A drainage contractor clears sludge, gravel and stones from large storm pipes and culverts that can't be drained. Divers do it now, slowly and at risk. The contractor needs a tracked dredging robot: a crane lowers it through an opening, and an operator at the surface drives it by what it sees and senses in dirty water. It loosens the deposit and sends it to a separator at the surface.

The crew has hand tools and a small crane, so wear parts must be changeable on site. This is a middle-priced working machine: cost counts, but a robot stuck in a pipe costs more.

The contractor's surface station is fixed. It gives oil at 200 bar and 75 l/min through DN19 lines, with a separate drain line; 48 V DC at 10 A with Ethernet in one umbilical; and jet water. The discharge hose is 64 mm inside and 76 mm outside. The crane's four-leg sling ends in bow shackles with 22 mm pins.

The maker is a general machine builder with cutting, forming, welding, machining and assembly of its own. Foundries, plastics and rubber moulders, heat treaters, platers, electronics assemblers and hydraulics dealers supply it.

| Target or limit | Value |
|---|---|
| Volume | 30 a year |
| Where it runs | round pipes of 1.5 to 2.0 m bore; flat culvert floors |
| Strip cleaned from one stand, in a pipe | at least 800 mm wide |
| Slurry | 30 m³/h at 12 m head, stones to 25 mm |
| Travel | at least 8 m/min |
| Sludge lying on its working end | 20 kg, standing 3° downhill, dry or submerged |
| Depth | 10 m of water, IP68 |
| Size, without trailing hoses | 3.2 x 1.3 x 1.0 m |
| Mass | 750 kg at most |

---

**What the pipe and the station decide**

The narrowest pipe sets the shape, and the supply sets the drives. Lifting 30 m³/h by 12 m takes 0.00833 × 9,810 × 12 = 980 W in the water alone. The umbilical carries 48 × 10 = 480 W. Oil therefore does the heavy work, and electricity serves valves, sensors and camera.

The load cases are a head stretched forward with 20 kg of sludge, 10 m of water on the hull (0.098 MPa), and all the weight on the two front track wheels.

**Tracks that stand square on a round wall**

Upright tracks at this gauge would meet a 1.5 m pipe about 525 mm off centre, where the wall slopes 44°. They would run on one edge. I splay them 45°. The pads then lie almost flat on the wall, with the pipe's axis 577 mm above the lowest point of the pads. Each pad has 45° bevels, and on a flat floor the robot stands on those, 28 mm wide.

Each track has a steel-cord belt with 35 pads. A ten-pocket sprocket drives it at a pitch radius of 83 × 10 / 2π = 132 mm. The sprocket needs 65°/s for 9 m/min. A 50 cm³ orbital motor behind a 5:1 hub gives 425 N m, and the hub is rated at 550. The pull is 425 / 0.132 = 3.2 kN a track. The dry part of the hull displaces about 162 kg, so under water the robot weighs at most (580 - 162) × 9.81 = 4.1 kN. The tracks slip before the motors stall.

There is no recoil spring. The motors' relief valves limit the belt's pull, and a jack screw and two clamp bolts set the idler.

**An arm that rolls instead of slewing**

An arm that slews about a vertical axis keeps its head level. At 400 mm to the side the wall of a 1.5 m pipe has risen 116 mm, so the lift must follow and one corner digs in. I roll the arm about an axis along the robot, 472 mm up. From there the wall of a 1.5 m pipe is 645 mm away straight down and 672 mm at 45°, so the head follows it with little correction. At ±45° its centre reaches 475 mm to each side.

| Axis | Needed, worst pose | Available |
|---|---|---|
| Roll, ±45° | (379 head + 128 sludge + 29 link) × sin 45° = 380 N m | 1,000 N m |
| Lift, -28 to +39° | 437 head + 145 sludge + 50 link = 630 N m | 1,200 N m |
| Tilt, ±30° | 261 head + 104 sludge = 365 N m | 600 N m |

These rest on an estimated 89 kg for the head. Roll and tilt are helical rotary actuators with their own bearings and stops. The lift is a 50/30 cylinder of 80 stroke inside the boom. Its lever arm is shortest at full lift, 49 mm; at 150 bar that still gives 29.4 kN × 0.049 = 1,440 N m. Load-holding valves lock all three axes.

At the full 200 bar the cylinder pushes 39 kN. The 25 mm pivot pin is therefore hardened, and the link's 60 mm cheeks turn on it in bronze bushes.

**The pump rides on the head**

A pump in the hull would make the arm lighter, but with half a metre of water in a 1.5 m pipe it would stand above the surface and have to prime itself through a long suction hose. I put it on the hood, directly over a sump, and pay for that with weight out in front.

Left- and right-handed auger blades sweep the sludge over a trough into the sump. The suction pipe ends 25 mm above the sump's floor, which keeps out larger stones. The semi-open impeller is 170 mm across with three vanes. At 2,200 rpm its rim runs at 19.6 m/s, and u²/2g is 19.5 m, so 12 m is within reach. The motor has 32 N m, or 7.4 kW. Wear plates of 450 HB steel lie above and below the impeller.

The auger's 125 cm³ motor sits in a cup inside the drum, so only a thin flange and the hoses stand out beside the hood. The outer blades are 10 mm lower than the inner ones, because the wall rises toward them.

**Oil and current**

Pump, auger and tracks take 35 + 15 + 5 = 55 l/min, or about 62 with leakage. Lines, filter and valves lose an estimated 50 bar. The pump motor needs about 140 of the 150 bar left, so there is little to spare. Seven proportional valves sit on one manifold in the hull.

**A dry hull that wants to float**

The hull is 5 mm S355 sheet with 10 mm end walls. At 10 m the lid's stiffening ribs see about 175 MPa. The front floor rib sees about 275 MPa at its tapped hole, against a yield of 345.

The hull's lift acts behind the heavy head and would tip the robot onto it. The two rear pods therefore flood, and six steel plates hang under the tail. Each is 400 x 225 x 20, 13.5 kg, and can be fitted by hand.

**How thirty a year are made**

Hull, arm and hood are mostly laser-cut plate, folded where that saves a weld, and welded; the 60 mm link cheeks are flame-cut; bores that must line up are cut afterwards. Dies would not pay. The pads, 70 a robot and 2,100 a year, do pay for an injection mould. The volute is sand cast in ductile iron and the impeller investment cast in tool steel. The float halves are rotationally moulded.

**Hoses, cables and eyes**

Slurry leaves the pump by a 60° elbow and a braided hose on the right of the arm, then runs through the hull in a 76.1 x 4 stainless pipe. Oil hoses pass on the left and over the top. The jet water goes to a backflush valve on the pump. Inclinometers on link, head and control board tell the controller where the arm is. Camera, lamp and sonar stand on a mast. Its two gear motors give 3 N m each, mainly against the friction of the lip seals. Two floats carry the oil, water and electric lines behind the robot.

**Building and servicing it**

The welded hull comes first, then the complete track units on dowels, the trim plates, the roll actuator and the equipment tray. Boom, cylinder, link and tilt actuator follow. The head is built on the bench and hooks onto the tilt shaft from the front. The lid, the camera, the shackles and the floats go on last. On site, 26 screws free the lid once the jet hose is off it, the pads unscrew singly, and the auger's motor slides out sideways.

**Check against the brief**

- Volume, 30 a year: the processes suit it; not costed.
- Pipes and floors: met by geometry, but in a 2.0 m pipe the pads run on the tread's inner edge, where grip and wear must be worked out. With the arm upright in a 1.5 m pipe, the outer blades touch first and leave about 10 mm under the middle ones.
- Strip: to be tested. At 400 mm to each side the blades pass about 10 mm from the wall of a 1.5 m pipe, but about 30 mm in a 2.0 m pipe, where the head leans 17° to the wall. Unless the contractor lets that stay, the auger must be shorter.
- Slurry flow and head: to be tested. Stones to 25 mm: not shown, as the gap is 25 mm too; the suction pipe must end higher, and passage through the pump be tested.
- Travel: met, 9 m/min against 8.
- 20 kg at 3° downhill: to be tested. I estimate tipping at 22° dry, 12° in clear water and 5° in slurry of density 1.2.
- 10 m and IP68: to be tested. The ribs of lid and floor stay below yield; the 5 mm deck ahead of the lid, which also carries the lid's front edge, must be worked out and ribbed if it yields; it and the seals need a pressure test.
- Size: met, 2.80 x 1.14 x 0.91 m of 3.2 x 1.3 x 1.0, with the arm in its parked pose.
- Mass: 580 kg budgeted, within 750; to be weighed.
- Supply: met on flow, 62 of 75 l/min, and on current, about 210 of 480 W. The 10 bar to spare rests on estimated losses; to be worked out for the real line length and tested.
- Sling and discharge hose: met, with 24 mm lug holes and a 64 mm hose tail.
- Wear parts: pads, impeller and wear plates unscrew, and the auger comes out whole, but the trough is welded in; it needs a bolted liner.
- Recovery: open. Without oil the tracks' brakes and counterbalance valves stay shut; a release for both must be added.

Two weak spots remain. The slurry hose should not bend tighter than 228 mm, three times its diameter. With two or three arm axes at their ends I estimate 100 to 150. The controller keeps lift and tilt together under 40°, and the hose is a wear part. That doesn't cure it: the hose needs a longer arch. A stuck head must be freed by backing off: in dense slurry a pull of 200 N by the lift can raise the tail. The lift needs a pressure limit, and the tail more weight.

design.py (build123d, millimetres) builds the pieces and their assembly, and ends with product, the parts list, where each made piece names the folder of its shop programs. Its other words: bodies: what moves as one, the first standing still; joins: how the copies of a body hold; joints: a tree, each at 0 in the pose drawn; loops: pins that close a linkage; couples: gears, screws, belts and cables; cables: drawn only; order: each copy with the way it comes from, and how far; show: about six seconds of the product at work; yearly: how many are made in a year; spec: the ratings, loads, sizes and flows of such a product; drives: what moves each axis; tools: tool points with their payload. Part 1 of 4:

FILE: design.py
"""Pipe-type tracked dredging robot: a dry hull on two splayed tracks, with a rolling arm that carries a slurry pump and an auger."""

import math

from build123d import *


RIGHT, LEFT = SIDES = (-1, 1)
PITCHES = {3: 0.5, 4: 0.7, 5: 0.8, 6: 1, 8: 1.25, 10: 1.5, 12: 1.75, 16: 2}  # ISO coarse threads
CLEAR = {3: 3.4, 4: 4.5, 5: 5.5, 6: 6.6, 8: 9, 10: 11, 12: 13}
FINE = 1.5  # pitch of all oil ports, glands and screwed pins

# Hull
HULL_L, HULL_W, HULL_H, HULL_Z = 1200, 600, 260, 352
SKIN, BEND_R, END_T = 5, 6, 10
NOTCH_L, NOTCH_W = 160, 200
DECK_Z, FLOOR_Z = HULL_Z + HULL_H, HULL_Z + SKIN
FRONT_X, REAR_X = HULL_L / 2, NOTCH_L - HULL_L / 2
RIB_W, RIB_H, RIB_L = 20, 25, 570
BOGIE_X = 198
RIB_XS = (-BOGIE_X, 0, BOGIE_X, 400)
LID_L, LID_W, LID_T, LID_X = 904, 582, 8, 30
COAMING_W, COAMING_T, GASKET_T, GASKET_SQUEEZE = 32, 12, 3, 0.5
LID_Z = DECK_Z + COAMING_T + GASKET_T - GASKET_SQUEEZE
LID_SCREWS = (9, 6)  # along and across
LID_RIB_L, LID_RIB_H, LID_RIB_PITCH = 490, 35, 220
LUG_XS, LUG_Z, LUG_R, LUG_T, LUG_LAP, LUG_HOLE = (-370, 545), 667, 47, 12, 30, 24
LUG_PAD_T = 30  # under the rear lugs, so that the lid lifts out between their shackles
SHACKLE_LEANS = (15, 20, -50, -50)  # rear right, rear left, front right, front left
EAR_Y, EAR_Z, EAR_R, EAR_T = 248, 668, 38, 8
PIPE_D, PIPE_WALL, PIPE_Y, PIPE_Z, PIPE_X0, PIPE_X1 = 76.1, 4, -205, 527, -640, 660  # DN65
PIPE_THREAD, PIPE_PITCH, NIPPLE_L, NIPPLE_THREAD_L = 75.2, 2.309, 46, 24  # G 2 1/2
UNION, MAIN_UNION, UNION_SEAL_T, UNION_PLAY = 22, 26, 2, 0.5  # M22 x 1.5 and M26 x 1.5
FRONT_UNIONS = [(160, 550), (160, 500), (160, 450), (160, 400), (210, 450), (210, 400), (260, 450), (260, 400), (260, 550), (260, 500), (210, 560)]  # roll, lift, tilt, cutter, pump, and the pump motor's drain
REAR_UNIONS = [(20, 445), (20, 395), (68, 445), (68, 395), (44, 495)]  # right track, left track, drain
MAIN_UNIONS = [(-48, 565), (48, 565)]  # pressure, return
FRONT_GLAND, REAR_GLAND, DECK_GLAND = (210, 510), (0, 540), (560, 80)
SEALED_HOLE = 12.5  # under a bonded seal M12
VENT_AT, VENT_D, POD_DRAIN_AT, POD_DRAIN_D = (-577, 284), 10, (-520, 245), 40  # the pods flood freely, so that they don't lift the tail
TRIM_PLATES, TRIM_W, TRIM_H, TRIM_T, TRIM_Z, TRIM_PITCH = 6, 400, 225, 20, 234, 200  # under water the hull's lift would tip it onto its head
TRIM_BOLT, TRIM_BOLT_L, HANGER_T = 16, 180, 12

# Tracks: x along, v up in the track's own plane, u outward along its axles
SPLAY, TRACK_Y = 45, 405
PAD_PITCH, PADS, POCKETS, PAD_PHASE = 83, 35, 10, 56
PITCH_R = PAD_PITCH * POCKETS / 2 / math.pi
WHEELBASE = PAD_PITCH * (PADS - POCKETS) / 2
DRIVE_X = -520
IDLER_X = DRIVE_X + WHEELBASE
WHEEL_R, BELT_R, TRACK_W = 120, 142, 170
LUG_BASE, LUG_TIP, LUG_H, LUG_W, BAR_H = 34, 22, 16, 30, 8  # each cross bar of the belt: two guide horns, and between them the bar that the sprocket drives
PAD_H, PAD_BASE, PAD_TOP, PAD_BEVEL, PAD_WALL, PAD_SCREW_U, PAD_DRAFT = 28, 66, 56, 20, 6, 40, 0.3
PAD_SEAT, PAD_SHOULDER = 10, 10  # length and diameter of an ISO 7379 screw's shoulder
TRACK_Z = (BELT_R + PAD_H + TRACK_W / 2 - PAD_BEVEL - PAD_DRAFT) * math.cos(math.radians(SPLAY))
BEAM, BEAM_WALL, BEAM_R, BEAM_X0, BEAM_X1 = 60, 4, 8, -372, 372
CHEEK_T, BOGIE_W, BOGIE_TOP, CAP_T = 10, 125, 72, 8
ROLLER_R, ROLLER_DX, WHEEL_W, GROOVE_W, GROOVE_DEPTH = 42, 62, 56, 33, 18
ROLLER_V = ROLLER_R - WHEEL_R
ROLLER_BEARING, IDLER_BEARING = (17, 35, 10), (20, 47, 14)  # 6003 and 6204
BEARING_U, SEAL_W, SEAT_GRIP = 18, 7, 0.015  # outer face of the bearings; their outer rings turn, so the seats are M7
CIRCLIPS = {17: (16.2, 2.3, 1), 20: (19, 2.6, 1.2), 25: (23.9, 3, 1.2)}  # DIN 471: groove, width and thickness
IDLER_HOLES, IDLER_HOLE_D, IDLER_HOLE_R = 10, 25, 72
ARCH_T, ARCH_BOLTS = 10, [(x, v) for x in (-26, 26) for v in (-48, 50)]
ARCH_DOWEL, ARCH_DOWEL_V = 8, -54
STRINGER_Y, STRINGER_H, STRINGER_T = 160, 140, 6  # they take the tracks' pull from the arches into the hull
DRIVE_PLATE_T, DRIVE_PLATE_R, DRIVE_PLATE_X1 = 12, 80, -275
SPINDLE_D, SPINDLE_PCD, MOTOR_PCD, MOTOR_TURN = 104, 124, 88, 135
MOTOR_PILOT, MOTOR_PILOT_L, MOTOR_RING_Z, BRAKE_WAY_R, BRAKE_WAY_D = 50, 6, 2.8, 31, 3
HUB_D, HUB_U, SPROCKET_T, SPROCKET_PCD, TRAVEL_RATIO = 150, 68, 15, 172, 5
FORK_X0, FORK_BOLT_XS, FORK_TAKE_UP, FORK_SLACK, CRUSH_TUBE_D = 295, (322, 352), 8, 24, 20  # run back, the idler lets the belt's horns pass
JACK_X, JACK_V, JACK_T, JACK_L = 248, 46, 12, 70
FORK_H, STRAP_X, STRAP_H = BEAM + 0.3, 350, 20  # with its bridge and its strap the fork is a sleeve on the beam

# Arm
ROLL_Z, ROLL_D, ROLL_X0, ROLL_X1 = 472, 220, 627, 825
RING_D, RING_BORE, RING_L, RING_PCD, BOOM_PCD, ROLL_PILOT = 236, 160, 30, 192, 120, 60
BOOM_W, BOOM_H, BOOM_T, BOOM_BACK_T, BOOM_KNEE_X = 194, 180, 10, 12, 1080
BOOM_IN, BOOM_X0 = BOOM_W / 2 - BOOM_T, ROLL_X1 + BOOM_BACK_T
BOOM_TOP_X0, BOOM_TOP_X1, BOOM_TOP_Z, BOOM_TOP_T, BOOM_FLOOR_Z, BOOM_FLOOR_T = 972, 1150, 550, 8, 388, 6
BOOM_EYE_X, BOOM_EYE_L, BOOM_EYE_T = 1029, 108, 12
LIFT_X, LIFT_Z, NOSE_R, PIVOT_D = 1220, 512, 50, 25
TRUNNION_X, TRUNNION_Z, STUB_THREAD, STUB_D = 935, 465, 24, 20
BOSS_D, BOSS_L, BOSS_SPIGOT, PIN_PLAY, STUB_PLAY, BUSH_GRIP = 48, 30, 36, 0.1, 0.02, 0.06  # a bush closes by most of its grip
LINK_L, LINK_ANGLE, LINK_HUB_R, LINK_END, LINK_END_H, LINK_T, LINK_GAP = 205, -35, 48, 113, 90, 60, 40
LEVER, LEVER_ANGLE, LEVER_R, ROD_PIN_D = 75, -45, 27, 25
BUSH_D, BUSH_FLANGE = 32, 6.5
KEEPER_T, KEEPER_X, KEEPER_W, KEEPER_PITCH = 6, -22, 30, 44
TILT_PLATE_T, TILT_PLATE_H, TILT_FOOT_T = 20, 176, 15
LINK_SENSOR_N = 70
FOOT_SCREWS = [(n, y) for n in (-73, 73) for y in (-40, 40)]
TILT_D, TILT_W, TILT_PCD, TILT_PILOT = 116, 172, 76, 16
TILT_X, TILT_Z = LIFT_X + LINK_L * math.cos(math.radians(LINK_ANGLE)), LIFT_Z + LINK_L * math.sin(math.radians(LINK_ANGLE))
LEVER_X, LEVER_Z = LIFT_X + LEVER * math.cos(math.radians(LINK_ANGLE + LEVER_ANGLE)), LIFT_Z + LEVER * math.sin(math.radians(LINK_ANGLE + LEVER_ANGLE))
RAM_L, RAM_ANGLE = math.hypot(LEVER_X - TRUNNION_X, LEVER_Z - TRUNNION_Z), math.degrees(math.atan2(LEVER_Z - TRUNNION_Z, LEVER_X - TRUNNION_X))
RAM_CLOSED, RAM_STROKE = 262, 80

# Head
HEAD_CHEEK_T, HEAD_CHEEK_R, HEAD_CHEEK_Z0, HEAD_BACK_T, HEAD_BACK_Z0, HEAD_BACK_Z1 = 8, 58, 312, 10, 115, 440
NECK_W, NECK_DEPTH, NECK_Z1, NECK_EAR = 154, 50, 345, 75  # with the head's back it is a box from the cheeks to the hood
HOOD_X0, HOOD_X1, HOOD_Z0, HOOD_Z, HOOD_W, HOOD_LIP, HOOD_LIP_ANGLE, IDLE_SIDE_T, DRIVE_SIDE_T = 1490, 1905, 110, 205, 360, 40, 45, 10, 12
AUGER_X, AUGER_Z, AUGER_R, AUGER_END_R, AUGER_TUBE_D, AUGER_TUBE_WALL = 1830, 99, 95, 85, 121, 3  # the end blades are lower, to follow the wall of a DN1500 pipe
AUGER_GAP, AUGER_SHAFT, AUGER_HUB_L, AUGER_HUB_D, AUGER_LAND, AUGER_SPIGOT, SET_SCREW_R = 4, 25, 40, 50, 14, 5, 36
IDLE_HUB_L, IDLE_HUB_D, IDLE_HUB_T, IDLE_HUB_BORE_L, AUGER_BEARING = 32, 62, 6, 26, (20, 47, 14)  # 1204, self-aligning
BLADES, END_BLADES, BLADE_T, BLADE_Y0, BLADE_STEP, BLADE_TURN, BLADE_LEAN, BLADE_BEVEL = 3, 2, 6, 28, 32, 90, 15, 35  # on each side
TROUGH_R, TROUGH_ANGLE, MOUTH_W, MOUTH_ANGLE = AUGER_R + 7, 50, 100, 38  # the angles run down from the auger's axis
SUMP_X0, SUMP_Z, SUMP_W, SCREEN_GAP = 1575, 36, NECK_W - 2 * SKIN, 25  # the gap under the suction pipe keeps out what the impeller wouldn't pass
CUP_D, CUP_WALL, CUP_Y0, CUP_T, CUP_PCD, CUP_EAR_ANGLE = 108, 3, 34, 10, 140, 35  # it holds the cutter's motor inside the drum
CUTTER_PILOT, CUTTER_PCD = 44.45, 82.55  # square flange of an orbital motor
SAE_PILOT, SAE_BOLTS = 82.55, 106.4  # SAE A two-bolt flange
SENSOR_Z, SENSOR_PITCH = 410, 56

# Pump: heights from the volute's underside
PUMP_X, VOLUTE_TURN = 1650, 7
VOLUTE_WALL, VOLUTE_FLOOR, VOLUTE_ROOM, VOLUTE_ROOF, VOLUTE_H = 7, 10, 72, 81, 92
SPIRAL = ((12, 106), (-20, 138))  # centre's y and radius of the spiral's two half turns
OUTLET_X, OUTLET_D, OUTLET_FLANGE_D, OUTLET_FLANGE_T, OUTLET_PCD, ELBOW_R = -208, 56, 140, 10, 116, 64
OUTLET_Y = SPIRAL[1][0] - SPIRAL[1][1] + OUTLET_D / 2
ELBOW_ANGLE, OUTLET_TURN = 60, 9  # the elbow points along the slurry hose's arch, and brings the hose's end close to the tilt axis
FLUSH_AT, FLUSH_TURN = (-112, -122), -20  # the flush valve's branch leads the jet hose up between the elbow and the head's cheek
VOLUTE_FEET, FOOT_R, GATE_X = [(-105, 72), (72, 115), (37, -168), (-116, -24)], 16, 148
INLET_D, COVER_D, COVER_SPIGOT, COVER_T, COVER_PCD = 70, 220, 180, 10, 200
WEAR_D, WEAR_T, WEAR_PCD = 176, 6, 140
IMPELLER_D, VANES, VANE_T, VANE_Z, SHROUD_Z, SHROUD_T, IMPELLER_HUB_D, IMPELLER_HUB_Z, SLEEVE_Z = 170, 3, 7, 17, 57, 7, 40, 40, 70
SHAFT_D, SLEEVE_D, SHAFT_HEAD_D, SHAFT_TOP, KEY_W, KEY_L, KEY_Z, PUMP_MOTOR_SHAFT = 20, 30, 32, 181, 6, 20, 55, 18
SEAT_D, SEAT_T, SEAT_ZS, OIL_ROOM_D = 45, 7, (77, 110), 56
PUMP_BEARING, PUMP_BEARING_Z = (25, 52, 15), 121  # 6205
HOUSING_D, HOUSING_SPIGOT, HOUSING_TOP, HOUSING_PCD, HOUSING_SEAT, OIL_PLUG_Z = 130, 70, 190, 106, 160, 109
SHAFT_RING_Z, PILOT_RING_Z = 78, HOUSING_TOP - 3.4  # O-rings under the sleeve and round the motor's pilot
COVER_TOP, CIRCLIP_Z = VOLUTE_H + COVER_T, PUMP_BEARING_Z + 2 * PUMP_BEARING[2]

# Camera
MAST_X, MAST_D, MAST_BORE, MAST_TOP, MAST_FOOT, MAST_FOOT_T, CABLE_WAY = 540, 60, 44, 761, 104, 10, 24
NOSE_SPIGOT, NOSE_FLANGE, NOSE_JOURNAL, NOSE_MOTOR_Z, NOSE_TOP, NOSE_RING_Z, NOSE_SCREW_Z = 22, 4, 45, 27, 31, -16, -7
NOSE_STEP_D, NOSE_STEP_L = 46, 11  # the O-ring passes the set screws' holes without touching them
PAN_BEARING, PAN_SEAL = (45, 58, 7), (48, 62)  # 61809, and two lip seals that both open to the water, with grease between them
PAN_HUB_D, PAN_HUB_Z0, PAN_BEARING_Z, PAN_SCREW_Z, PAN_HUB_TOP = 72, 5, 22, 41, 51
CROSS_W, CROSS_H, CROSS_Y0, CROSS_Y1, CROSS_R, CROSS_BORE_L = 70, 60, -34, 130, 20, 132
CROSS_Z = MAST_TOP + PAN_HUB_TOP
CROSS_SCREWS = [(x, y) for x in (-28, 28) for y in (-10, 10)]
BARREL_TOP, CAMERA_Z, CAMERA_D = 105, 74, 40
DOME_Y, CROSS_GLANDS = 58, [(1, 70), (-1, 62), (-1, 82)]  # side and y: to the hull, the camera and the sonar
HATCH_D, HATCH_Y, TERMINAL_L = 32, 74, 8  # the cables meet behind the tilt motor, over a screw plug
SONAR_X, SONAR_Y, SONAR_D, SONAR_L, BRACKET_T = -80, 160, 66, 105, 5
BRACKET_SCREWS = [(-14, 112), (14, 112)]
SONAR_SCREWS = [(SONAR_X, SONAR_Y + y) for y in (-20, 20)]

# Inside the hull
TRAY_X0, TRAY_X1, TRAY_Y0, TRAY_Y1, TRAY_T = -335, 420, -160, 80, 5
TRAY_Z = FLOOR_Z + RIB_H + TRAY_T
TRAY_SCREWS = [(RIB_XS[0], 62), (RIB_XS[1], 62), (RIB_XS[2], -145), (RIB_XS[3], -145), (RIB_XS[3], 62)]
MANIFOLD_X, MANIFOLD_Y, MANIFOLD_L, MANIFOLD_W, MANIFOLD_H = -55, -60, 370, 80, 82
STATIONS = [-129 + 48 * k for k in range(7)]  # right track, left track, roll, lift, tilt, cutter, pump
VALVE_SCREWS = [(-15.5, -21.5), (-16.25, 19), (16.25, 19), (15.5, -21.5)]  # ISO 4401 size 03
VALVE_PT, VALVE_A, VALVE_B, VALVE_PORT = 10.4, -8.8, 8.7, 7  # ISO 4401 size 03
GALLERY_Y, GALLERY_Z, GALLERY_D, GALLERY_AIM, WORK_PORT_ZS, RETURN_PORT_X = 13, 20, 16.5, 10.5, (66, 39), -158
WORK_PORT, END_PORT, PORT_DEPTH = 16, 18, 14  # M16 x 1.5 and M18 x 1.5
MANIFOLD_SCREWS = [(x, y) for x in (-105, 135) for y in (-31, 31)]
BOX_X, BOX_Y, BOX_L, BOX_W, BOX_H, BOX_T, BOX_FLANGE, BOX_NOTCH_W, BOX_NOTCH_H = 300, -45, 180, 180, 70, 2, 20, 130, 52
BOX_SCREWS = [(x, y * (BOX_W / 2 + 13)) for x in (-60, 60) for y in SIDES]
BOARD_Y, BOARD_L, BOARD_W, BOARD_T, STANDOFF = -75, 160, 100, 1.6, 10
BOARD_SCREWS = [(x, y * (BOARD_W / 2 - 5)) for x in (5 - BOARD_L / 2, 9, BOARD_L / 2 - 5) for y in SIDES]
COIL_SOCKETS = [(-54 + 18 * k, way * 43) for k in range(len(STATIONS)) for way in SIDES]
SOCKETS = {"supply": (-71, 26), "network": (-72, 9), "leak": (-72, -6), "pressure": (-72, -20), "arm": (72, 24), "pan": (72, 4), "tilt": (72, -20)}
MODULE_L, MODULE_W, MODULE_H, MODULE_PITCH = 96, 50, 26, 108
CONVERTER_AT, NETWORK_AT, LEAK_AT = (165, 12), (BOX_X, 12), (-310, 40)

# Floats
FLOAT_L, FLOAT_R, FLOAT_END_R, FLOAT_CONE, FLOAT_BORE_R, FLOAT_WALL, FLOAT_EDGE = 460, 135, 90, 58, 26.5, 4, 8
FLOAT_BOLTS, FLOAT_SEAT, FLOAT_POCKET, FLOAT_SEAM = [(x, y) for x in (-100, 100) for y in (-90, 90)], 40, 50, 6
FLOAT_HOLE = (7.5, 6)  # radii of the moulded tubes for the bolts
FLOATS = [((-1350, 146), 10, -68), ((-2073, 738), -61, 0)]

UP = (Align.CENTER, Align.CENTER, Align.MIN)
DOWN = (Align.CENTER, Align.CENTER, Align.MAX)
CUT = Mode.SUBTRACT


def polar(r, angle):
    return r * math.cos(math.radians(angle)), r * math.sin(math.radians(angle))


def circle_of(pcd, count, start=0):
    return [polar(pcd / 2, start + 360 * k / count) for k in range(count)]


def half_section(*points):
    """The section of a round piece, from (radius, height) corners."""
    with BuildSketch(Plane.XZ) as section:
        Polygon(*points, align=None)
    return section.sketch


def wrapped(*rounds):
    """An outline drawn tight round circles (x, y, radius), anticlockwise; (x, y) is a corner."""
    rounds = [(*r, 0)[:3] for r in rounds]
    pairs = list(zip(rounds, rounds[1:] + rounds[:1]))
    ways = [math.degrees(math.atan2(b[1] - a[1], b[0] - a[0]) - math.acos((a[2] - b[2]) / math.dist(a[:2], b[:2]))) for a, b in pairs]
    rim = lambda c, way: Vector(c[:2]) + Vector(polar(c[2], way))
    with BuildSketch() as outline:
        with BuildLine():
            for (a, b), before, way in zip(pairs, ways[-1:] + ways, ways):
                if a[2]:
                    ThreePointArc(rim(a, before), rim(a, before + (way - before) % 360 / 2), rim(a, way))
                Line(rim(a, way), rim(b, way))
        make_face()
    return outline.sketch


def span(x0, x1, y0, y1):
    return wrapped((x0, y0), (x1, y0), (x1, y1), (x0, y1))


def folded(points, thickness, radius):
    """The section of a bent sheet, from the corners of its middle line."""
    with BuildSketch() as section:
        with BuildLine():
            FilletPolyline(*points, radius=radius + thickness / 2)
        trace(line_width=thickness)
    return section.sketch


def tapped(d, depth, pitch=None):
    """A blind tapped hole below z = 0, with the run-out and the point of its drill."""
    pitch = pitch or PITCHES[d]
    core, end = round(d - pitch + 0.01, 1) / 2, depth + 2.5 * pitch
    with BuildPart() as hole:
        revolve(half_section((0, 0), (0, -end - 0.6 * core), (core, -end), (core, -depth), (d / 2, -depth), (d / 2, 0)), Axis.Z)
    return hole.part


def facing(at, way, x=None):
    return Location(Plane(origin=at, x_dir=x, z_dir=way))


def rod_between(a, b, d):
    with BuildPart() as rod:
        with Locations(facing(a, Vector(b) - Vector(a))):
            Cylinder(d / 2, math.dist(a, b), align=UP)
    return rod.part


def hexagon(across, z=0):
    with BuildSketch(Plane.XY.offset(z)) as section:
        RegularPolygon(across / 2, 6, major_radius=False)
    return section.sketch


def ring_section(bore, outside, z0, z1, edge=0):
    r, R = bore / 2, outside / 2
    return half_section((r, z0), (R - edge, z0), (R, z0 + edge), (R, z1 - edge), (R - edge, z1), (r, z1)) if edge else half_section((r, z0), (R, z0), (R, z1), (r, z1))


def ring_groove(d, z, cord):
    """Corners, upward, of the groove for an O-ring on a spigot."""
    return [(d / 2, z - 0.7 * cord), (d / 2 - 0.8 * cord, z - 0.7 * cord), (d / 2 - 0.8 * cord, z + 0.7 * cord), (d / 2, z + 0.7 * cord)]


def clip_groove(d, r, z):
    """Corners, upward from z, of the groove for a DIN 471 circlip."""
    groove, _, thickness = CIRCLIPS[d]
    return [(r, z), (groove / 2, z), (groove / 2, z + thickness + 0.1), (r, z + thickness + 0.1)]


# ---------------------------------------------------------------- hull

LID_HOLES = sorted({(round((LID_L - COAMING_W) * (i / (LID_SCREWS[0] - 1) - 0.5), 1), round((LID_W - COAMING_W) * (j / (LID_SCREWS[1] - 1) - 0.5), 1))
                    for i in range(LID_SCREWS[0]) for j in range(LID_SCREWS[1]) if i in (0, LID_SCREWS[0] - 1) or j in (0, LID_SCREWS[1] - 1)})
TUB_LINE = [(y * (HULL_W - SKIN) / 2, z) for y, z in ((-1, HULL_H - SKIN), (-1, SKIN / 2), (1, SKIN / 2), (1, HULL_H - SKIN))]
WALL_Y, WALL_H = HULL_W / 2 - SKIN, HULL_H - 2 * SKIN


def on_wall(*places):
    """Places (y, z) of the robot, on an end wall that stands on the hull's floor."""
    return [(y, z - FLOOR_Z) for y, z in places]


POD_DRAINS, POD_VENTS = ([(x, side * y) for side in SIDES] for x, y in (POD_DRAIN_AT, VENT_AT))
TRIM_SCREWS = circle_of(TRIM_PITCH, 2)


def make_tub():
    with BuildPart() as tub:
        extrude(Plane.YZ * folded(TUB_LINE, SKIN, BEND_R), HULL_L / 2, both=True)
        extrude(span(-FRONT_X, REAR_X, -NOTCH_W / 2, NOTCH_W / 2), SKIN, mode=CUT)
        with Locations(POD_DRAINS):
            Hole(POD_DRAIN_D / 2)
    return tub.part


def make_trim_weight():
    with BuildPart() as weight:
        with BuildSketch():
            RectangleRounded(TRIM_W, TRIM_H, 20)
            with Locations((0, TRIM_H / 2 - 40)):  # hand hole
                SlotOverall(110, 30, mode=CUT)
            with Locations(TRIM_SCREWS):
                Circle(TRIM_BOLT / 2 + 2, mode=CUT)
        extrude(amount=TRIM_T)
    return weight.part


def make_trim_hanger():
    (x, _), top = TRIM_SCREWS[0], HULL_Z - TRIM_Z
    with BuildPart() as hanger:
        with BuildSketch():
            add(wrapped((-x, -10, 30), (x, -10, 30), (x + 50, top), (-x - 50, top)))
            with Locations((0, 35)):
                SlotOverall(140, 80, mode=CUT)
            with Locations(TRIM_SCREWS):
                Circle(TRIM_BOLT / 2, mode=CUT)
        extrude(amount=HANGER_T)
    return hanger.part


def make_deck():
    with BuildPart() as deck:
        with BuildSketch():
            Rectangle(HULL_L, HULL_W)
            add(span(-FRONT_X, REAR_X, -NOTCH_W / 2, NOTCH_W / 2), mode=CUT)
            with Locations((LID_X, 0)):
                RectangleRounded(LID_L - 2 * COAMING_W, LID_W - 2 * COAMING_W, 15, mode=CUT)
        extrude(amount=SKIN)
        with Locations((MAST_X, 0), DECK_GLAND):
            Hole(12 / 2)
        with Locations(POD_VENTS):
            Hole(VENT_D / 2)
    return deck.part


def bulkhead():
    with BuildPart() as wall:
        extrude(wrapped((BEND_R - WALL_Y, BEND_R, BEND_R), (WALL_Y - BEND_R, BEND_R, BEND_R), (WALL_Y, WALL_H), (-WALL_Y, WALL_H)), END_T)
        with Locations(on_wall((PIPE_Y, PIPE_Z))):
            Hole(PIPE_D / 2 + 0.1)
    return wall.part


def make_front_wall():
    with BuildPart() as wall:
        add(bulkhead())
        with Locations(on_wall((0, ROLL_Z))), Locations(circle_of(RING_PCD, 8, 22.5)):
            Hole(SEALED_HOLE / 2)
        with Locations(on_wall(*FRONT_UNIONS)):
            Hole((UNION + UNION_PLAY) / 2)
        with Locations(on_wall(FRONT_GLAND)):
            Hole(16 / 2)
    return wall.part


def make_rear_wall():
    with BuildPart() as wall:
        add(bulkhead())
        with Locations(on_wall(*REAR_UNIONS)):
            Hole((UNION + UNION_PLAY) / 2)
        with Locations(on_wall(*MAIN_UNIONS)):
            Hole((MAIN_UNION + UNION_PLAY) / 2)
        with Locations(on_wall(REAR_GLAND)):
            Hole(20 / 2)
    return wall.part


def make_pod_wall():
    with BuildPart() as wall:
        Box(NOTCH_L, WALL_H, SKIN, align=Align.MIN)
    return wall.part


def make_pod_end():
    with BuildPart() as wall:
        extrude(wrapped((NOTCH_W / 2 + SKIN, 0), (WALL_Y - BEND_R, BEND_R, BEND_R), (WALL_Y, WALL_H), (NOTCH_W / 2 + SKIN, WALL_H)), SKIN)
    return wall.part


def make_outlet_pod_end():
    with BuildPart() as wall:
        add(make_pod_end())
        with Locations(on_wall((-PIPE_Y, PIPE_Z))):
            Hole(PIPE_D / 2 + 0.1)
    return wall.part


def make_floor_rib():
    with BuildPart() as rib:
        Box(RIB_W, RIB_L, RIB_H, align=UP)
        with Locations([(0, y, RIB_H) for y in sorted({y for _, y in TRAY_SCREWS})]):
            add(tapped(8, 14), mode=CUT)
    return rib.part


def lid_frame(thickness, hole):
    with BuildPart() as frame:
        with BuildSketch():
            RectangleRounded(LID_L, LID_W, 8)
            RectangleRounded(LID_L - 2 * COAMING_W, LID_W - 2 * COAMING_W, 15, mode=CUT)
            with Locations(LID_HOLES):
                Circle(hole / 2, mode=CUT)
        extrude(amount=thickness)
    return frame.part


def make_coaming():
    return lid_frame(COAMING_T, 8)


def make_lid_gasket():
    return lid_frame(GASKET_T, CLEAR[8])


def make_lid():
    with BuildPart() as lid:
        with BuildSketch():
            RectangleRounded(LID_L, LID_W, 8)
            with Locations(LID_HOLES):
                Circle(CLEAR[8] / 2, mode=CUT)
        extrude(amount=LID_T)
    return lid.part


def make_lid_rib():
    half = LID_RIB_L / 2
    with BuildPart() as rib:
        extrude(wrapped((-half, 0), (-half, -10), (60 - half, -LID_RIB_H), (half - 60, -LID_RIB_H), (half, -10), (half, 0)), LID_T)
    return rib.part


def make_lifting_lug():
    foot = DECK_Z - LUG_LAP - LUG_Z
    with BuildPart() as lug:
        extrude(wrapped((-LUG_R - 3, foot), (LUG_R + 3, foot), (0, 0, LUG_R)), LUG_T)
        Hole(LUG_HOLE / 2)
    return lug.part


def make_lug_pad():
    with BuildPart() as pad:
        Box(2 * LUG_R + 16, LUG_PAD_T, LUG_LAP, align=DOWN)
    return pad.part


def make_jet_ear():
    with BuildPart() as ear:
        extrude(wrapped((-EAR_R - 2, DECK_Z - EAR_Z), (EAR_R + 2, DECK_Z - EAR_Z), (0, 0, EAR_R)), EAR_T)
        Hole(UNION / 2)
    return ear.part


def make_slurry_pipe():
    with BuildPart() as pipe:
        revolve(ring_section(PIPE_D - 2 * PIPE_WALL, PIPE_D, 0, PIPE_X1 - PIPE_X0), Axis.Z)
    return pipe.part


def make_pipe_nipple():
    bore, r, t, neck = 32, PIPE_D / 2, PIPE_THREAD / 2, NIPPLE_L - NIPPLE_THREAD_L
    with BuildPart() as nipple:
        revolve(half_section((bore, 0), (r - 1, 0), (r, 1), (r, neck - 4), (t - 1.7, neck - 4), (t - 1.7, neck), (t, neck), (t, NIPPLE_L - 1.7), (t - 1.7, NIPPLE_L), (bore, NIPPLE_L)), Axis.Z)
    return nipple.part


def make_roll_ring():
    r, R, pilot, seat = RING_BORE / 2, RING_D / 2, ROLL_D / 2, ROLL_X0 - FRONT_X
    with BuildPart() as ring:
        revolve(half_section((r, 0), (R, 0), (R, RING_L - 1), (R - 1, RING_L), (pilot + 0.5, RING_L), (pilot, RING_L - 0.5), (pilot, seat), (r, seat)), Axis.Z)
        with Locations(circle_of(RING_PCD, 8, 22.5)):
            Hole(SEALED_HOLE / 2)
    return ring.part


def outward(side):
    return Vector(0, side * math.cos(math.radians(SPLAY)), math.sin(math.radians(SPLAY)))


def upward(side):
    return Vector(0, -side * math.sin(math.radians(SPLAY)), math.cos(math.radians(SPLAY)))


def track_point(side, x, v, u):
    return Vector(x, side * TRACK_Y, TRACK_Z) + upward(side) * v + outward(side) * u


def make_arch():
    face = -BEAM / 2 - CHEEK_T - ARCH_T
    leg = [track_point(LEFT, 0, v, u) for v, u in ((190, -185), (10, -185), (-42, -133), (-42, face), (48, face), (48, -85), (70, -107), (195, -107))]
    half = [(p.Y, p.Z - HULL_Z) for p in leg] + [(HULL_W / 2 - 35, -12), (HULL_W / 2 - 35, 0)]
    with BuildPart() as arch:
        with BuildSketch():
            add(wrapped(*half, *[(-y, z) for y, z in half[::-1]]))
            with Locations((0, -68)):
                SlotOverall(300, 70, mode=CUT)
        extrude(amount=ARCH_T)
    return arch.part


def make_stringer():
    with BuildPart() as stringer:
        with BuildSketch():
            Rectangle(2 * BOGIE_X - ARCH_T, STRINGER_H)
            SlotOverall(240, 50, mode=CUT)
        extrude(amount=STRINGER_T)
    return stringer.part


def make_arch_pad():
    with BuildPart() as pad:
        with BuildSketch():
            RectangleRounded(84, 130, 8)
            with Locations(ARCH_BOLTS):
                Circle(CLEAR[10] / 2, mode=CUT)
            with Locations((0, ARCH_DOWEL_V)):
                Circle((ARCH_DOWEL + 0.2) / 2, mode=CUT)
        extrude(amount=ARCH_T)
    return pad.part


# ---------------------------------------------------------------- tracks

def on_belt(k):
    """The k-th pitch of a belt, at the wheels' centre line: y points out of the loop."""
    run, half = (PAD_PHASE + k * PAD_PITCH) % (PADS * PAD_PITCH), PADS * PAD_PITCH / 2
    lower, run = divmod(run, half)
    along, turn = min(run, WHEELBASE), math.degrees(max(run - WHEELBASE, 0) / PITCH_R)
    return Pos(IDLER_X - along if lower else DRIVE_X + along, 0) * Rot(0, 0, 180 * lower - turn)


PAD_PLACES = [on_belt(k) * facing((0, BELT_R, 0), (0, 1, 0), (1, 0, 0)) for k in range(PADS)]
BELT_HOLES = [place * Pos(0, u, 0) for place in PAD_PLACES for u in (-PAD_SCREW_U, PAD_SCREW_U)]
SPROCKET_TURN = math.degrees((PAD_PITCH - PAD_PHASE) / PITCH_R)


def lug_outline(height, play=0):
    half = lambda depth: LUG_BASE / 2 - (LUG_BASE - LUG_TIP) / 2 * depth / LUG_H + play
    return wrapped((-half(height), WHEEL_R - height - play), (half(height), WHEEL_R - height - play), (half(-4), WHEEL_R + 4), (-half(-4), WHEEL_R + 4))


def make_track_belt():
    with BuildPart() as belt:
        with BuildSketch():
            with Locations(((DRIVE_X + IDLER_X) / 2, 0)):
                SlotCenterToCenter(WHEELBASE, 2 * BELT_R)
                SlotCenterToCenter(WHEELBASE, 2 * WHEEL_R + 0.1, mode=CUT)
        extrude(amount=TRACK_W / 2, both=True)
        with BuildPart(mode=Mode.PRIVATE) as bar:
            extrude(lug_outline(LUG_H), LUG_W / 2, both=True)
            extrude(span(-LUG_BASE, LUG_BASE, 0, WHEEL_R - BAR_H), SPROCKET_T / 2 + 1, both=True, mode=CUT)
            extrude(span(-PAD_BASE / 2, PAD_BASE / 2, BELT_R - 8, BELT_R), TRACK_W / 2, both=True)  # its flat back, under the pad
        add([on_belt(k) * bar.part for k in range(PADS)])
        with Locations(BELT_HOLES):  # tapped in the steel cross bars
            Cylinder(8 / 2, 15, align=DOWN, mode=CUT)
    return belt.part


def pad_body(wall):
    """The pad's outside, or with a wall the room under its tread."""
    top, half, lean = PAD_H - wall, TRACK_W / 2 - wall, (PAD_BASE - PAD_TOP) / 2 / PAD_H
    knee = PAD_H - PAD_BEVEL - 0.4 * wall
    tread = half - PAD_DRAFT - top + knee
    with BuildPart() as body:
        extrude(Plane.YZ * wrapped((-half, 0), (half, 0), (half - PAD_DRAFT, knee), (tread, top), (-tread, top), (PAD_DRAFT - half, knee)), PAD_BASE, both=True)
        base = PAD_BASE / 2 - wall
        extrude(Plane.XZ * wrapped((-base, 0), (base, 0), (base - lean * top, top), (lean * top - base, top)), TRACK_W, both=True, mode=Mode.INTERSECT)
    return body.part


def make_track_pad():
    with BuildPart() as room:
        add(pad_body(PAD_WALL))
        extrude(Plane.XZ * wrapped((-1.4, 0), (1.4, 0), (1.8, PAD_H), (-1.8, PAD_H)), TRACK_W, both=True, mode=CUT)
        extrude(Plane.YZ * wrapped((-1.4, 0), (1.4, 0), (1.8, PAD_H), (-1.8, PAD_H)), PAD_BASE, both=True, mode=CUT)
        with Locations((0, -PAD_SCREW_U), (0, PAD_SCREW_U)):
            Cone(12.5, 13.1, PAD_H, align=UP, mode=CUT)
    with BuildPart() as pad:
        add(pad_body(0))
        add(room.part, mode=CUT)
        with Locations((0, -PAD_SCREW_U, PAD_SEAT), (0, PAD_SCREW_U, PAD_SEAT)):
            Cone(8.5, 9, PAD_H - PAD_SEAT, align=UP, mode=CUT)
            Hole((PAD_SHOULDER + 0.3) / 2)
    return pad.part


def make_track_beam():
    with BuildPart() as beam:
        with BuildSketch(Plane.YZ.offset(BEAM_X0)):
            RectangleRounded(BEAM, BEAM, BEAM_R)
            RectangleRounded(BEAM - 2 * BEAM_WALL, BEAM - 2 * BEAM_WALL, BEAM_R - BEAM_WALL, mode=CUT)
        extrude(amount=BEAM_X1 - BEAM_X0)
        with Locations([(x, 0) for x in FORK_BOLT_XS]):
            Hole((CRUSH_TUBE_D + 0.25) / 2)
    return beam.part


def make_crush_tube():  # the fork's bolts clamp through it
    with BuildPart() as tube:
        revolve(ring_section(CLEAR[12], CRUSH_TUBE_D, -BEAM / 2, BEAM / 2), Axis.Z)
    return tube.part


def make_drive_plate():
    end, edge = DRIVE_PLATE_X1 - DRIVE_X, BEAM / 2 - BEAM_R
    with BuildPart() as plate:
        extrude(wrapped((end, -edge), (end, edge), (0, 0, DRIVE_PLATE_R)), DRIVE_PLATE_T)
        Hole(SPINDLE_D / 2)
        with Locations(circle_of(SPINDLE_PCD, 8, 22.5)):
            Hole(CLEAR[8] / 2)
    return plate.part


def make_bogie_cheek():
    w = BOGIE_W / 2
    with BuildPart() as cheek:
        extrude(wrapped((-ROLLER_DX, ROLLER_V, 20), (ROLLER_DX, ROLLER_V, 20), (w, -42), (w, BOGIE_TOP), (-w, BOGIE_TOP), (-w, -42)), CHEEK_T)
        with Locations((-ROLLER_DX, ROLLER_V), (ROLLER_DX, ROLLER_V)):
            Hole(10.5 / 2)
    return cheek.part


def make_inner_bogie_cheek():
    with BuildPart() as cheek:
        add(make_bogie_cheek())
        with Locations(ARCH_BOLTS):
            Hole(10 / 2)
        with Locations((0, ARCH_DOWEL_V)):
            Hole(ARCH_DOWEL / 2)
    return cheek.part


def make_bogie_cap():
    with BuildPart() as cap:
        Box(BOGIE_W, BEAM + CHEEK_T, CAP_T, align=UP)
    return cap.part


def make_fork_plate():
    tail, half, first, last = FORK_X0 - IDLER_X, FORK_H / 2, FORK_BOLT_XS[0] - FORK_TAKE_UP, FORK_BOLT_XS[1] + FORK_SLACK
    with BuildPart() as fork:
        with BuildSketch():
            add(wrapped((tail, -half), (-68, -half), (-60, -54, 8), (60, -52, 10), (85, -15, 20), (5, 50, 26), (-50, 64, 8), (-62, half), (tail, half)))
            with Locations(((first + last) / 2 - IDLER_X, 0)):
                SlotCenterToCenter(last - first, CLEAR[12], mode=CUT)
            Circle(10.5 / 2, mode=CUT)
        extrude(amount=CHEEK_T)
    return fork.part


def make_fork_bridge():
    with BuildPart() as bridge:
        extrude(span(-BEAM / 2 - CHEEK_T, BEAM / 2 + CHEEK_T, FORK_H / 2 - JACK_V, 16), JACK_T)
        Hole(12 / 2)
    return bridge.part


def make_fork_strap():
    with BuildPart() as strap:
        Box(BEAM + 2 * CHEEK_T, STRAP_H, JACK_T, align=UP)
    return strap.part


def make_jack_lug():
    with BuildPart() as lug:
        extrude(wrapped((-19, BEAM / 2 - JACK_V), (19, BEAM / 2 - JACK_V), (0, 2, 16)), JACK_T)
    return lug.part


def make_sprocket():
    with BuildPart() as sprocket:
        with BuildSketch():
            Circle(WHEEL_R)
            with PolarLocations(0, POCKETS):
                add(lug_outline(BAR_H, 1.5), mode=CUT)
            Circle(HUB_D / 2, mode=CUT)
            with Locations(circle_of(SPROCKET_PCD, POCKETS)):
                Circle(CLEAR[8] / 2, mode=CUT)
        extrude(amount=SPROCKET_T)
    return sprocket.part


def grooved_wheel(radius, bearing):
    """A wheel whose two treads straddle the belt's lugs, with a seat for a bearing and a seal at each end."""
    seat, shoulder, w, g = (bearing[1] - SEAT_GRIP) / 2, BEARING_U - bearing[2], WHEEL_W / 2, GROOVE_W / 2
    half = [(radius - GROOVE_DEPTH, g), (radius, g), (radius, w - 1), (radius - 1, w), (seat + 0.5, w), (seat, w - 0.5), (seat, shoulder), (seat - 2.5, shoulder)]
    return half_section(*half, *[(r, -z) for r, z in half[::-1]])


def make_roller():
    with BuildPart() as roller:
        revolve(grooved_wheel(ROLLER_R, ROLLER_BEARING), Axis.Z)
    return roller.part


def make_idler():
    with BuildPart() as idler:
        revolve(grooved_wheel(WHEEL_R, IDLER_BEARING), Axis.Z)
        with Locations(circle_of(2 * IDLER_HOLE_R, IDLER_HOLES)):
            Hole(IDLER_HOLE_D / 2)
    return idler.part


def wheel_axle(bearing, stock=0):
    r, shoulder, end = bearing[0] / 2, BEARING_U - bearing[2], BEAM / 2
    half = [(r + 2.5, shoulder), (r + stock, shoulder), *clip_groove(bearing[0], r + stock, BEARING_U + 0.1), (r + stock, end - 1 - stock / 0.6), (r - 0.6, end), (0, end)]
    with BuildPart() as axle:
        revolve(half_section(*half, *[(r, -z) for r, z in half[::-1]]), Axis.Z)
        with Locations([facing((0, 0, way * end), (0, 0, way)) for way in SIDES]):
            add(tapped(10, 17), mode=CUT)
    return axle.part


def make_roller_axle():
    return wheel_axle(ROLLER_BEARING)


def make_idler_axle():
    return wheel_axle(IDLER_BEARING)


SPINDLE_U, HUB_FLANGE_U = -BEAM / 2 - DRIVE_PLATE_T - 2, -SPROCKET_T / 2


def make_reducer_spindle():
    with BuildPart() as spindle:
        seat, floor = MOTOR_PILOT / 2, SPINDLE_U + MOTOR_PILOT_L + 0.5
        revolve(half_section((15, floor), (seat, floor), (seat, SPINDLE_U + 1), (seat + 0.6, SPINDLE_U), (SPINDLE_D / 2 - 0.05, SPINDLE_U), (SPINDLE_D / 2 - 0.05, -BEAM / 2), (70, -BEAM / 2), (70, -5), (45, -5), (45, 30), (15, 30)), Axis.Z)
        add(rod_between((BRAKE_WAY_R, 0, SPINDLE_U), (BRAKE_WAY_R, 0, 0), BRAKE_WAY_D), mode=CUT)  # oil to the brake's piston
        with Locations(Pos(0, 0, -BEAM / 2)), Locations(circle_of(SPINDLE_PCD, 8, 22.5)):
            Cylinder(8 / 2, 16, align=UP, mode=CUT)
        with Locations(Pos(0, 0, SPINDLE_U)), Locations(circle_of(MOTOR_PCD, 4, 45)):
            Cylinder(8 / 2, 14, align=UP, mode=CUT)
    return spindle.part


def make_reducer_hub():
    r, back = HUB_D / 2 - 0.05, HUB_FLANGE_U - 12
    with BuildPart() as hub:
        revolve(half_section((70.05, back), (95, back), (95, HUB_FLANGE_U), (r, HUB_FLANGE_U), (r, HUB_U - 4), (r - 4, HUB_U), (50, HUB_U), (48, HUB_U + 3), (0, HUB_U + 3),
                             (0, 52.1), (15, 52.1), (15, 30.05), (45.05, 30.05), (45.05, -4.95), (70.05, -4.95)), Axis.Z)
        with Locations(circle_of(SPROCKET_PCD, POCKETS)):
            Hole(8 / 2)
        with Locations(Pos(0, 0, HUB_U)), Locations(circle_of(122, 8)):  # the cover's screws
            Cylinder(5, 4, align=UP)
        with Locations((0, 0, HUB_U + 3), (30, 0, HUB_U + 3)):  # oil plugs
            Cylinder(8, 3, align=UP)
    return hub.part


def make_reducer_sun():
    with BuildPart() as sun:
        revolve(ring_section(0, 29.9, SPINDLE_U + MOTOR_PILOT_L + 1, 52), Axis.Z)
        extrude(hexagon(14, SPINDLE_U), 26, mode=CUT)
    return sun.part


TRAVEL_PORTS, BRAKE_RING_DEPTH = [(70, y, -72) for y in (-13, 13)], 1.15


def make_travel_motor():
    with BuildPart() as motor:
        pilot = MOTOR_PILOT / 2 - 0.03
        revolve(half_section((9.05, MOTOR_PILOT_L), (pilot - 0.6, MOTOR_PILOT_L), (pilot, MOTOR_PILOT_L - 1), *ring_groove(2 * pilot, MOTOR_RING_Z, 1.5)[::-1], (pilot, 0), (SPINDLE_D / 2, 0), (SPINDLE_D / 2, -10),
                             (35, -10), (35, -54), (37, -54), (37, -90), (35, -93), (0, -93), (0, -50), (15.05, -50), (15.05, -19.9), (9.05, -19.9)), Axis.Z)
        with Locations((BRAKE_WAY_R, 0)):  # the shuttle valve between the ports sends oil this way to open the brake
            Cylinder(BRAKE_WAY_D / 2, 60, align=DOWN, mode=CUT)
            Cylinder(7.2 / 2, BRAKE_RING_DEPTH, align=DOWN, mode=CUT)
        with Locations(circle_of(MOTOR_PCD, 4, 45)):
            Hole(CLEAR[8] / 2)
        add([rod_between((25, y, z), (x, y, z), 21) for x, y, z in TRAVEL_PORTS])
    return motor.part


def make_travel_motor_shaft():
    with BuildPart() as shaft:
        revolve(half_section((0, -49.9), (15, -49.9), (15, -20), (9, -20), (9, MOTOR_PILOT_L), (0, MOTOR_PILOT_L)), Axis.Z)
        extrude(hexagon(13.95), 24)
    return shaft.part


# ---------------------------------------------------------------- arm

ROLL_L, ROLL_BLOCK_Z = ROLL_X1 - ROLL_X0, 138
ROLL_PORTS = [(side * 46, ROLL_D / 2 + 12, ROLL_BLOCK_Z - 20) for side in SIDES]


def make_roll_actuator():
    r, end = ROLL_D / 2, ROLL_L - 13
    with BuildPart() as case:
        revolve(half_section((0, 0), (r - 0.05, 0), (r - 0.05, 22), (r - 2, 24), (r - 2, end - 26), (r, end - 24), (r, end - 2), (r - 2, end), (85.5, end), (85.5, end - 6), (60.05, end - 6), (60.05, 70.05), (70.05, 70.05), (70.05, 39.95), (0, 39.95)), Axis.Z)
        with Locations(circle_of(RING_PCD, 8, 22.5)):
            Cylinder(12 / 2, 22, align=UP, mode=CUT)
        with Locations((-17, r + 7, ROLL_BLOCK_Z), (17, r + 7, ROLL_BLOCK_Z + 4)):  # double counterbalance valve
            Box(31, 34, 62)
        with Locations((0, r + 4, ROLL_BLOCK_Z)):
            Box(20, 30, 50)
        add([rod_between((x / 2, y, z), (x, y, z), 14) for x, y, z in ROLL_PORTS])
    return case.part


def make_roll_flange():
    with BuildPart() as flange:
        revolve(half_section((0, 40), (70, 40), (70, 70), (60, 70), (60, ROLL_L - 18.9), (85, ROLL_L - 18.9), (85, ROLL_L), (ROLL_PILOT / 2 - 0.05, ROLL_L), (ROLL_PILOT / 2 - 0.05, ROLL_L + 6), (0, ROLL_L + 6)), Axis.Z)
        with Locations(circle_of(BOOM_PCD, 12, 15)), Locations((0, 0, ROLL_L)):
            Cylinder(12 / 2, 16, align=DOWN, mode=CUT)
    return flange.part

def make_boom_back():
    with BuildPart() as back:
        Box(BOOM_W, BOOM_H, BOOM_BACK_T, align=UP)
        Hole(ROLL_PILOT / 2)
        with Locations(circle_of(BOOM_PCD, 12, 15)):
            Hole(CLEAR[12] / 2)
    return back.part


KEEPER_HOLES = [(KEEPER_X, y * KEEPER_PITCH / 2) for y in SIDES]


def make_boom_side():
    back, low = BOOM_X0 - LIFT_X, ROLL_Z - BOOM_H / 2 - LIFT_Z
    with BuildPart() as side:
        extrude(wrapped((back, low), (BOOM_KNEE_X - LIFT_X, low), (0, 0, NOSE_R), (back, low + BOOM_H)), BOOM_T)
        Hole(PIVOT_D / 2)
        with Locations((TRUNNION_X - LIFT_X, TRUNNION_Z - LIFT_Z)):
            Hole(BOSS_SPIGOT / 2)
    return side.part


def make_keeper_boom_side():
    with BuildPart() as side:
        add(make_boom_side())
        with Locations(KEEPER_HOLES):
            Hole(8 / 2)
    return side.part


def make_boom_top():
    with BuildPart() as top:
        extrude(span(0, BOOM_TOP_X1 - BOOM_TOP_X0, -BOOM_IN, BOOM_IN), BOOM_TOP_T)
    return top.part


def make_boom_floor():
    with BuildPart() as floor:
        extrude(span(0, BOOM_KNEE_X - BOOM_X0, -BOOM_IN, BOOM_IN), BOOM_FLOOR_T)
        with Locations((40, 0)):  # drain
            Hole(20)
    return floor.part


def make_boom_eye():
    with BuildPart() as eye:
        extrude(wrapped((-BOOM_EYE_L / 2, 0), (BOOM_EYE_L / 2, 0), (BOOM_EYE_L / 2, 6), (0, 20, 26), (-BOOM_EYE_L / 2, 6)), BOOM_EYE_T)
        with Locations((0, 22)):
            Hole(LUG_HOLE / 2)
    return eye.part


def make_pin_boss():
    """Welded into a plate, whose far face is z = 0, to give a stub pin its full thread."""
    t, spigot, r = STUB_THREAD / 2, BOSS_SPIGOT / 2 - 0.1, BOSS_D / 2
    with BuildPart() as boss:
        revolve(half_section((t, -BOSS_L), (r - 2, -BOSS_L), (r, 2 - BOSS_L), (r, -BOOM_T), (spigot, -BOOM_T), (spigot, -1), (spigot - 1, 0), (t, 0)), Axis.Z)
    return boss.part


STUB_HEAD, STUB_FLATS, STUB_L = 7, 27, BOSS_L + 28


def make_stub_pin(stock=0):
    """Screwed through a boss: carries the cylinder's trunnion, and the auger's free end."""
    t, r, edge = STUB_THREAD / 2, (STUB_D - STUB_PLAY) / 2 + stock, 1 + stock
    with BuildPart() as pin:
        revolve(half_section((0, -STUB_L), (r - edge, -STUB_L), (r, edge - STUB_L), (r, -BOSS_L), (t - 1, -BOSS_L), (t, 1 - BOSS_L), (t, -2.5), (t - 1.1, -2.5), (t - 1.1, 0),
                             (16, 0), (16, STUB_HEAD - 1), (15, STUB_HEAD), (0, STUB_HEAD)), Axis.Z)
        with Locations([(0, y * (STUB_FLATS / 2 + 5), 2) for y in SIDES]):
            Box(40, 10, STUB_HEAD, align=UP, mode=CUT)
        with Locations((0, 0, STUB_HEAD)):  # the grease comes out at the tip, and drives grit out of the bearing
            Cylinder(6 / 2, 8, align=DOWN, mode=CUT)
            Hole(5 / 2)
    return pin.part


RAM_PORTS, TRUNNION_W = [(-38, 72, z) for z in (-22, -48)], BOOM_W - 2 * BOSS_L - 2


def make_lift_cylinder():
    with BuildPart() as barrel:
        revolve(Rot(0, 90, 0) * half_section((0, -50), (27, -50), (30, -47), (30, -22), (36, -22), (36, 22), (30, 22), (30, 148), (28, 150), (0, 150)), Axis.X)
        Cylinder(20, TRUNNION_W)  # trunnion
        with Locations((-36, 28, -35)):  # load-holding valve
            Box(26, 34, 52)
        add([rod_between((x, 40, z), (x, y, z), 19) for x, y, z in RAM_PORTS])
        add(rod_between((-30, 39, -14), (100, 39, -14), 10))
        with Locations((95, 33, -14)):
            Box(20, 24, 18)
        revolve(Rot(0, 90, 0) * half_section((0, -10), (25, -10), (25, 105), (15.05, 105), (15.05, 150), (0, 150)), Axis.X, mode=CUT)
        with Locations([facing((0, 0, way * TRUNNION_W / 2), (0, 0, way)) for way in SIDES]):
            Cylinder(STUB_D / 2 + 0.04, 30, align=DOWN, mode=CUT)
    return barrel.part


def make_lift_rod():
    tail = -10 - RAM_CLOSED
    with BuildPart() as rod:
        revolve(Rot(0, 90, 0) * half_section((0, tail), (24.95, tail), (24.95, tail + 35), (15, tail + 35), (15, -15), (0, -15)), Axis.X)
        Cylinder(25, LINK_GAP - 1)
        add(rod_between((0, 0, 0), (0, -35, 0), 7))  # grease nipple
        Hole(ROD_PIN_D / 2 + 0.03)
    return rod.part


def link_outline():
    return wrapped((0, 0, LINK_HUB_R), (*polar(LEVER, LEVER_ANGLE), LEVER_R), (LINK_END, -LINK_END_H / 2), (LINK_END, LINK_END_H / 2))


def make_link_cheek():
    with BuildPart() as cheek:
        extrude(link_outline(), LINK_T)
        with Locations((0, 0, LINK_T)):
            Hole(BUSH_D / 2)
        with Locations((*polar(LEVER, LEVER_ANGLE), LINK_T)):
            Hole(ROD_PIN_D / 2)
    return cheek.part


def flanged_bush(bore, outside, length, flange_d, flange_t):
    r, R = bore / 2, (outside + BUSH_GRIP) / 2
    with BuildPart() as bush:
        revolve(half_section((r + 0.5, -length), (R - 0.5, -length), (R, 1 - length), (R, 0), (flange_d / 2, 0), (flange_d / 2, flange_t), (r + 0.5, flange_t), (r, flange_t - 0.5), (r, 0.5 - length)), Axis.Z)
    return bush.part


def make_pivot_bush():
    return flanged_bush(PIVOT_D, BUSH_D, LINK_T - 10, 46, BUSH_FLANGE)


PIVOT_ENDS, GREASE_Z = (-BOOM_W / 2 - 4, BOOM_W / 2 + 14), 62


def make_pivot_pin(stock=0):
    with BuildPart() as pin:
        revolve(ring_section(0, PIVOT_D - PIN_PLAY + 2 * stock, *PIVOT_ENDS, 1 + stock), Axis.Z)
        with Locations((KEEPER_X, 0, BOOM_W / 2)):  # the keeper's slot
            Box(KEEPER_W, 40, KEEPER_T + 0.2, align=UP, mode=CUT)
        for way, end in zip(SIDES, PIVOT_ENDS):  # grease ways
            with Locations(facing((0, 0, end), (0, 0, way))):
                Cylinder(6 / 2, 8, align=DOWN, mode=CUT)
                revolve(facing((0, 0, end), (0, 0, way)) * half_section((0, 0), (0, GREASE_Z - abs(end) - 5.5), (2.5, GREASE_Z - abs(end) - 4), (2.5, 0)), Axis.Z, mode=CUT)
            add(rod_between((0, 0, way * GREASE_Z), (PIVOT_D, 0, way * GREASE_Z), 3), mode=CUT)
    return pin.part


def make_keeper_plate():
    with BuildPart() as keeper:
        with BuildSketch():
            with Locations((KEEPER_X, 0)):
                RectangleRounded(KEEPER_W - 0.2, KEEPER_PITCH + 24, 5)
            with Locations(KEEPER_HOLES):
                Circle(CLEAR[8] / 2, mode=CUT)
        extrude(amount=KEEPER_T)
    return keeper.part


LINK_Y = LINK_GAP / 2 + LINK_T
ROD_PIN_CLIP, ROD_PIN_SEAT = -2 * LINK_Y - 2.5, 20  # the circlip's groove, and the length that is pressed in


def make_rod_pin(stock=0):
    r, tight, tip = (ROD_PIN_D - PIN_PLAY) / 2 + stock, (ROD_PIN_D + BUSH_GRIP) / 2 + stock, ROD_PIN_CLIP - 4
    with BuildPart() as pin:
        revolve(half_section((0, tip), (r - 1 - stock, tip), (r, tip + 1 + stock), *clip_groove(ROD_PIN_D, r, ROD_PIN_CLIP), (r, -ROD_PIN_SEAT - 2), (tight, -ROD_PIN_SEAT), (tight, 0), (16, 0), (16, 4), (15, 5), (0, 5)), Axis.Z)
    return pin.part


def make_tilt_plate():
    with BuildPart() as plate:
        with BuildSketch():
            RectangleRounded(TILT_PLATE_H, 2 * LINK_Y, 10)
        extrude(amount=TILT_PLATE_T)
        with Locations(FOOT_SCREWS):
            Hole(12 / 2)
        with Locations([facing((LINK_SENSOR_N, y * SENSOR_PITCH / 2, 0), (0, 0, -1)) for y in SIDES]):
            add(tapped(5, 10), mode=CUT)
    return plate.part


TILT_SCREWS = circle_of(TILT_PCD, 6, 30)
TILT_FOOT_X, TILT_BLOCK_TURN = LINK_END + TILT_PLATE_T - LINK_L, 110
TILT_PORTS = [(*polar(108, TILT_BLOCK_TURN), z) for z in (-13, 13)]


def make_tilt_actuator():
    with BuildPart() as case:
        revolve(ring_section(0, TILT_D, 16 - TILT_W / 2, TILT_W / 2 - 16, 2), Axis.Z)
        with Locations((TILT_FOOT_X + TILT_FOOT_T / 2, 0)):
            Box(TILT_FOOT_T, TILT_PLATE_H, 112)
        with Locations((TILT_FOOT_X + 25, 0)):
            Box(30, 70, 112)
        with Locations(Rot(0, 0, TILT_BLOCK_TURN) * Pos(TILT_D / 2 + 8, 0)):  # double counterbalance valve
            Box(28, 30, 54)
        add([rod_between((x * 0.7, y * 0.7, z), (x, y, z), 19) for x, y, z in TILT_PORTS])
        Hole(35.05)
        add([rod_between((TILT_FOOT_X, n, y), (TILT_FOOT_X + TILT_FOOT_T, n, y), CLEAR[12]) for n, y in FOOT_SCREWS], mode=CUT)
    return case.part


def make_tilt_shaft():
    half = [(35, TILT_W / 2 - 15.9), (52, TILT_W / 2 - 15.9), (52, TILT_W / 2), (TILT_PILOT / 2, TILT_W / 2), (TILT_PILOT / 2, TILT_W / 2 + HEAD_CHEEK_T), (0, TILT_W / 2 + HEAD_CHEEK_T)]
    with BuildPart() as shaft:
        revolve(half_section(*half, *[(r, -z) for r, z in half[::-1]]), Axis.Z)
        with Locations([facing((*at, way * TILT_W / 2), (0, 0, way)) for at in TILT_SCREWS for way in SIDES]):
            Cylinder(10 / 2, 14, align=DOWN, mode=CUT)
    return shaft.part


# ---------------------------------------------------------------- head

HOOD_LINE = [(SKIN / 2, HOOD_Z0 - HOOD_Z), (SKIN / 2, -SKIN / 2), (HOOD_X1 - HOOD_X0, -SKIN / 2), tuple(Vector(HOOD_X1 - HOOD_X0, -SKIN / 2) + Vector(polar(HOOD_LIP, -HOOD_LIP_ANGLE)))[:2]]


def hood_openings():
    """In the hood's top: the pump's inlet, and the holes for its bolts."""
    with BuildSketch() as holes:
        Circle(INLET_D / 2)
        with Locations(Rot(0, 0, VOLUTE_TURN)), Locations(VOLUTE_FEET):
            Circle(CLEAR[10] / 2)
    return Pos(PUMP_X - HOOD_X0, 0) * holes.sketch


def make_hood():
    with BuildPart() as hood:
        extrude(Plane.XZ * folded(HOOD_LINE, SKIN, BEND_R), HOOD_W / 2, both=True)
        extrude(hood_openings(), SKIN, dir=(0, 0, -1), mode=CUT)
    return hood.part


HOOD_ROOF, TROUGH_BACK = HOOD_Z - SKIN - AUGER_Z, -TROUGH_R - SKIN  # from the auger's axis


def trough_sector(angle):
    return wrapped((0, 0), (0, -2 * TROUGH_R), polar(2 * TROUGH_R, angle - 90))


def make_trough():
    """The blades sweep it from its lip up to the mouth. Its upright wall lies along -x, and the auger's axis above the origin."""
    centre = Plane.XZ * Pos(0, TROUGH_R + SKIN)
    with BuildSketch() as section:
        Circle(TROUGH_R + SKIN)
        Circle(TROUGH_R, mode=CUT)
        add(trough_sector(TROUGH_ANGLE), mode=Mode.INTERSECT)
        add(span(-HOOD_ROOF, 0, TROUGH_BACK, -TROUGH_R))
    with BuildPart() as trough:
        extrude(centre * section.sketch, HOOD_W / 2, both=True)
        extrude(centre * trough_sector(MOUTH_ANGLE), MOUTH_W / 2, both=True, mode=CUT)
    return trough.part


def make_hood_rib():
    """Carries the neck's load on to the trough, and is a side of the sump."""
    back, floor = HOOD_X0 + SKIN - AUGER_X, SUMP_Z - SKIN - AUGER_Z
    with BuildPart() as rib:
        with BuildSketch():
            add(wrapped((back, HOOD_Z0 - AUGER_Z), (SUMP_X0 - AUGER_X, floor), (0, floor), (0, HOOD_ROOF), (back + 8, HOOD_ROOF), (back, HOOD_ROOF - 8)))
            Circle(TROUGH_R + SKIN, mode=CUT)
            add(span(TROUGH_BACK, 0, 0, HOOD_ROOF), mode=CUT)
        extrude(amount=SKIN)
    return rib.part


SUMP_L = AUGER_X - SUMP_X0 - math.sqrt(TROUGH_BACK ** 2 - (AUGER_Z - SUMP_Z) ** 2)
SUMP_LINE = [(SKIN / 2, HOOD_Z - SUMP_Z), (SKIN / 2, SKIN / 2), (SUMP_L, SKIN / 2)]
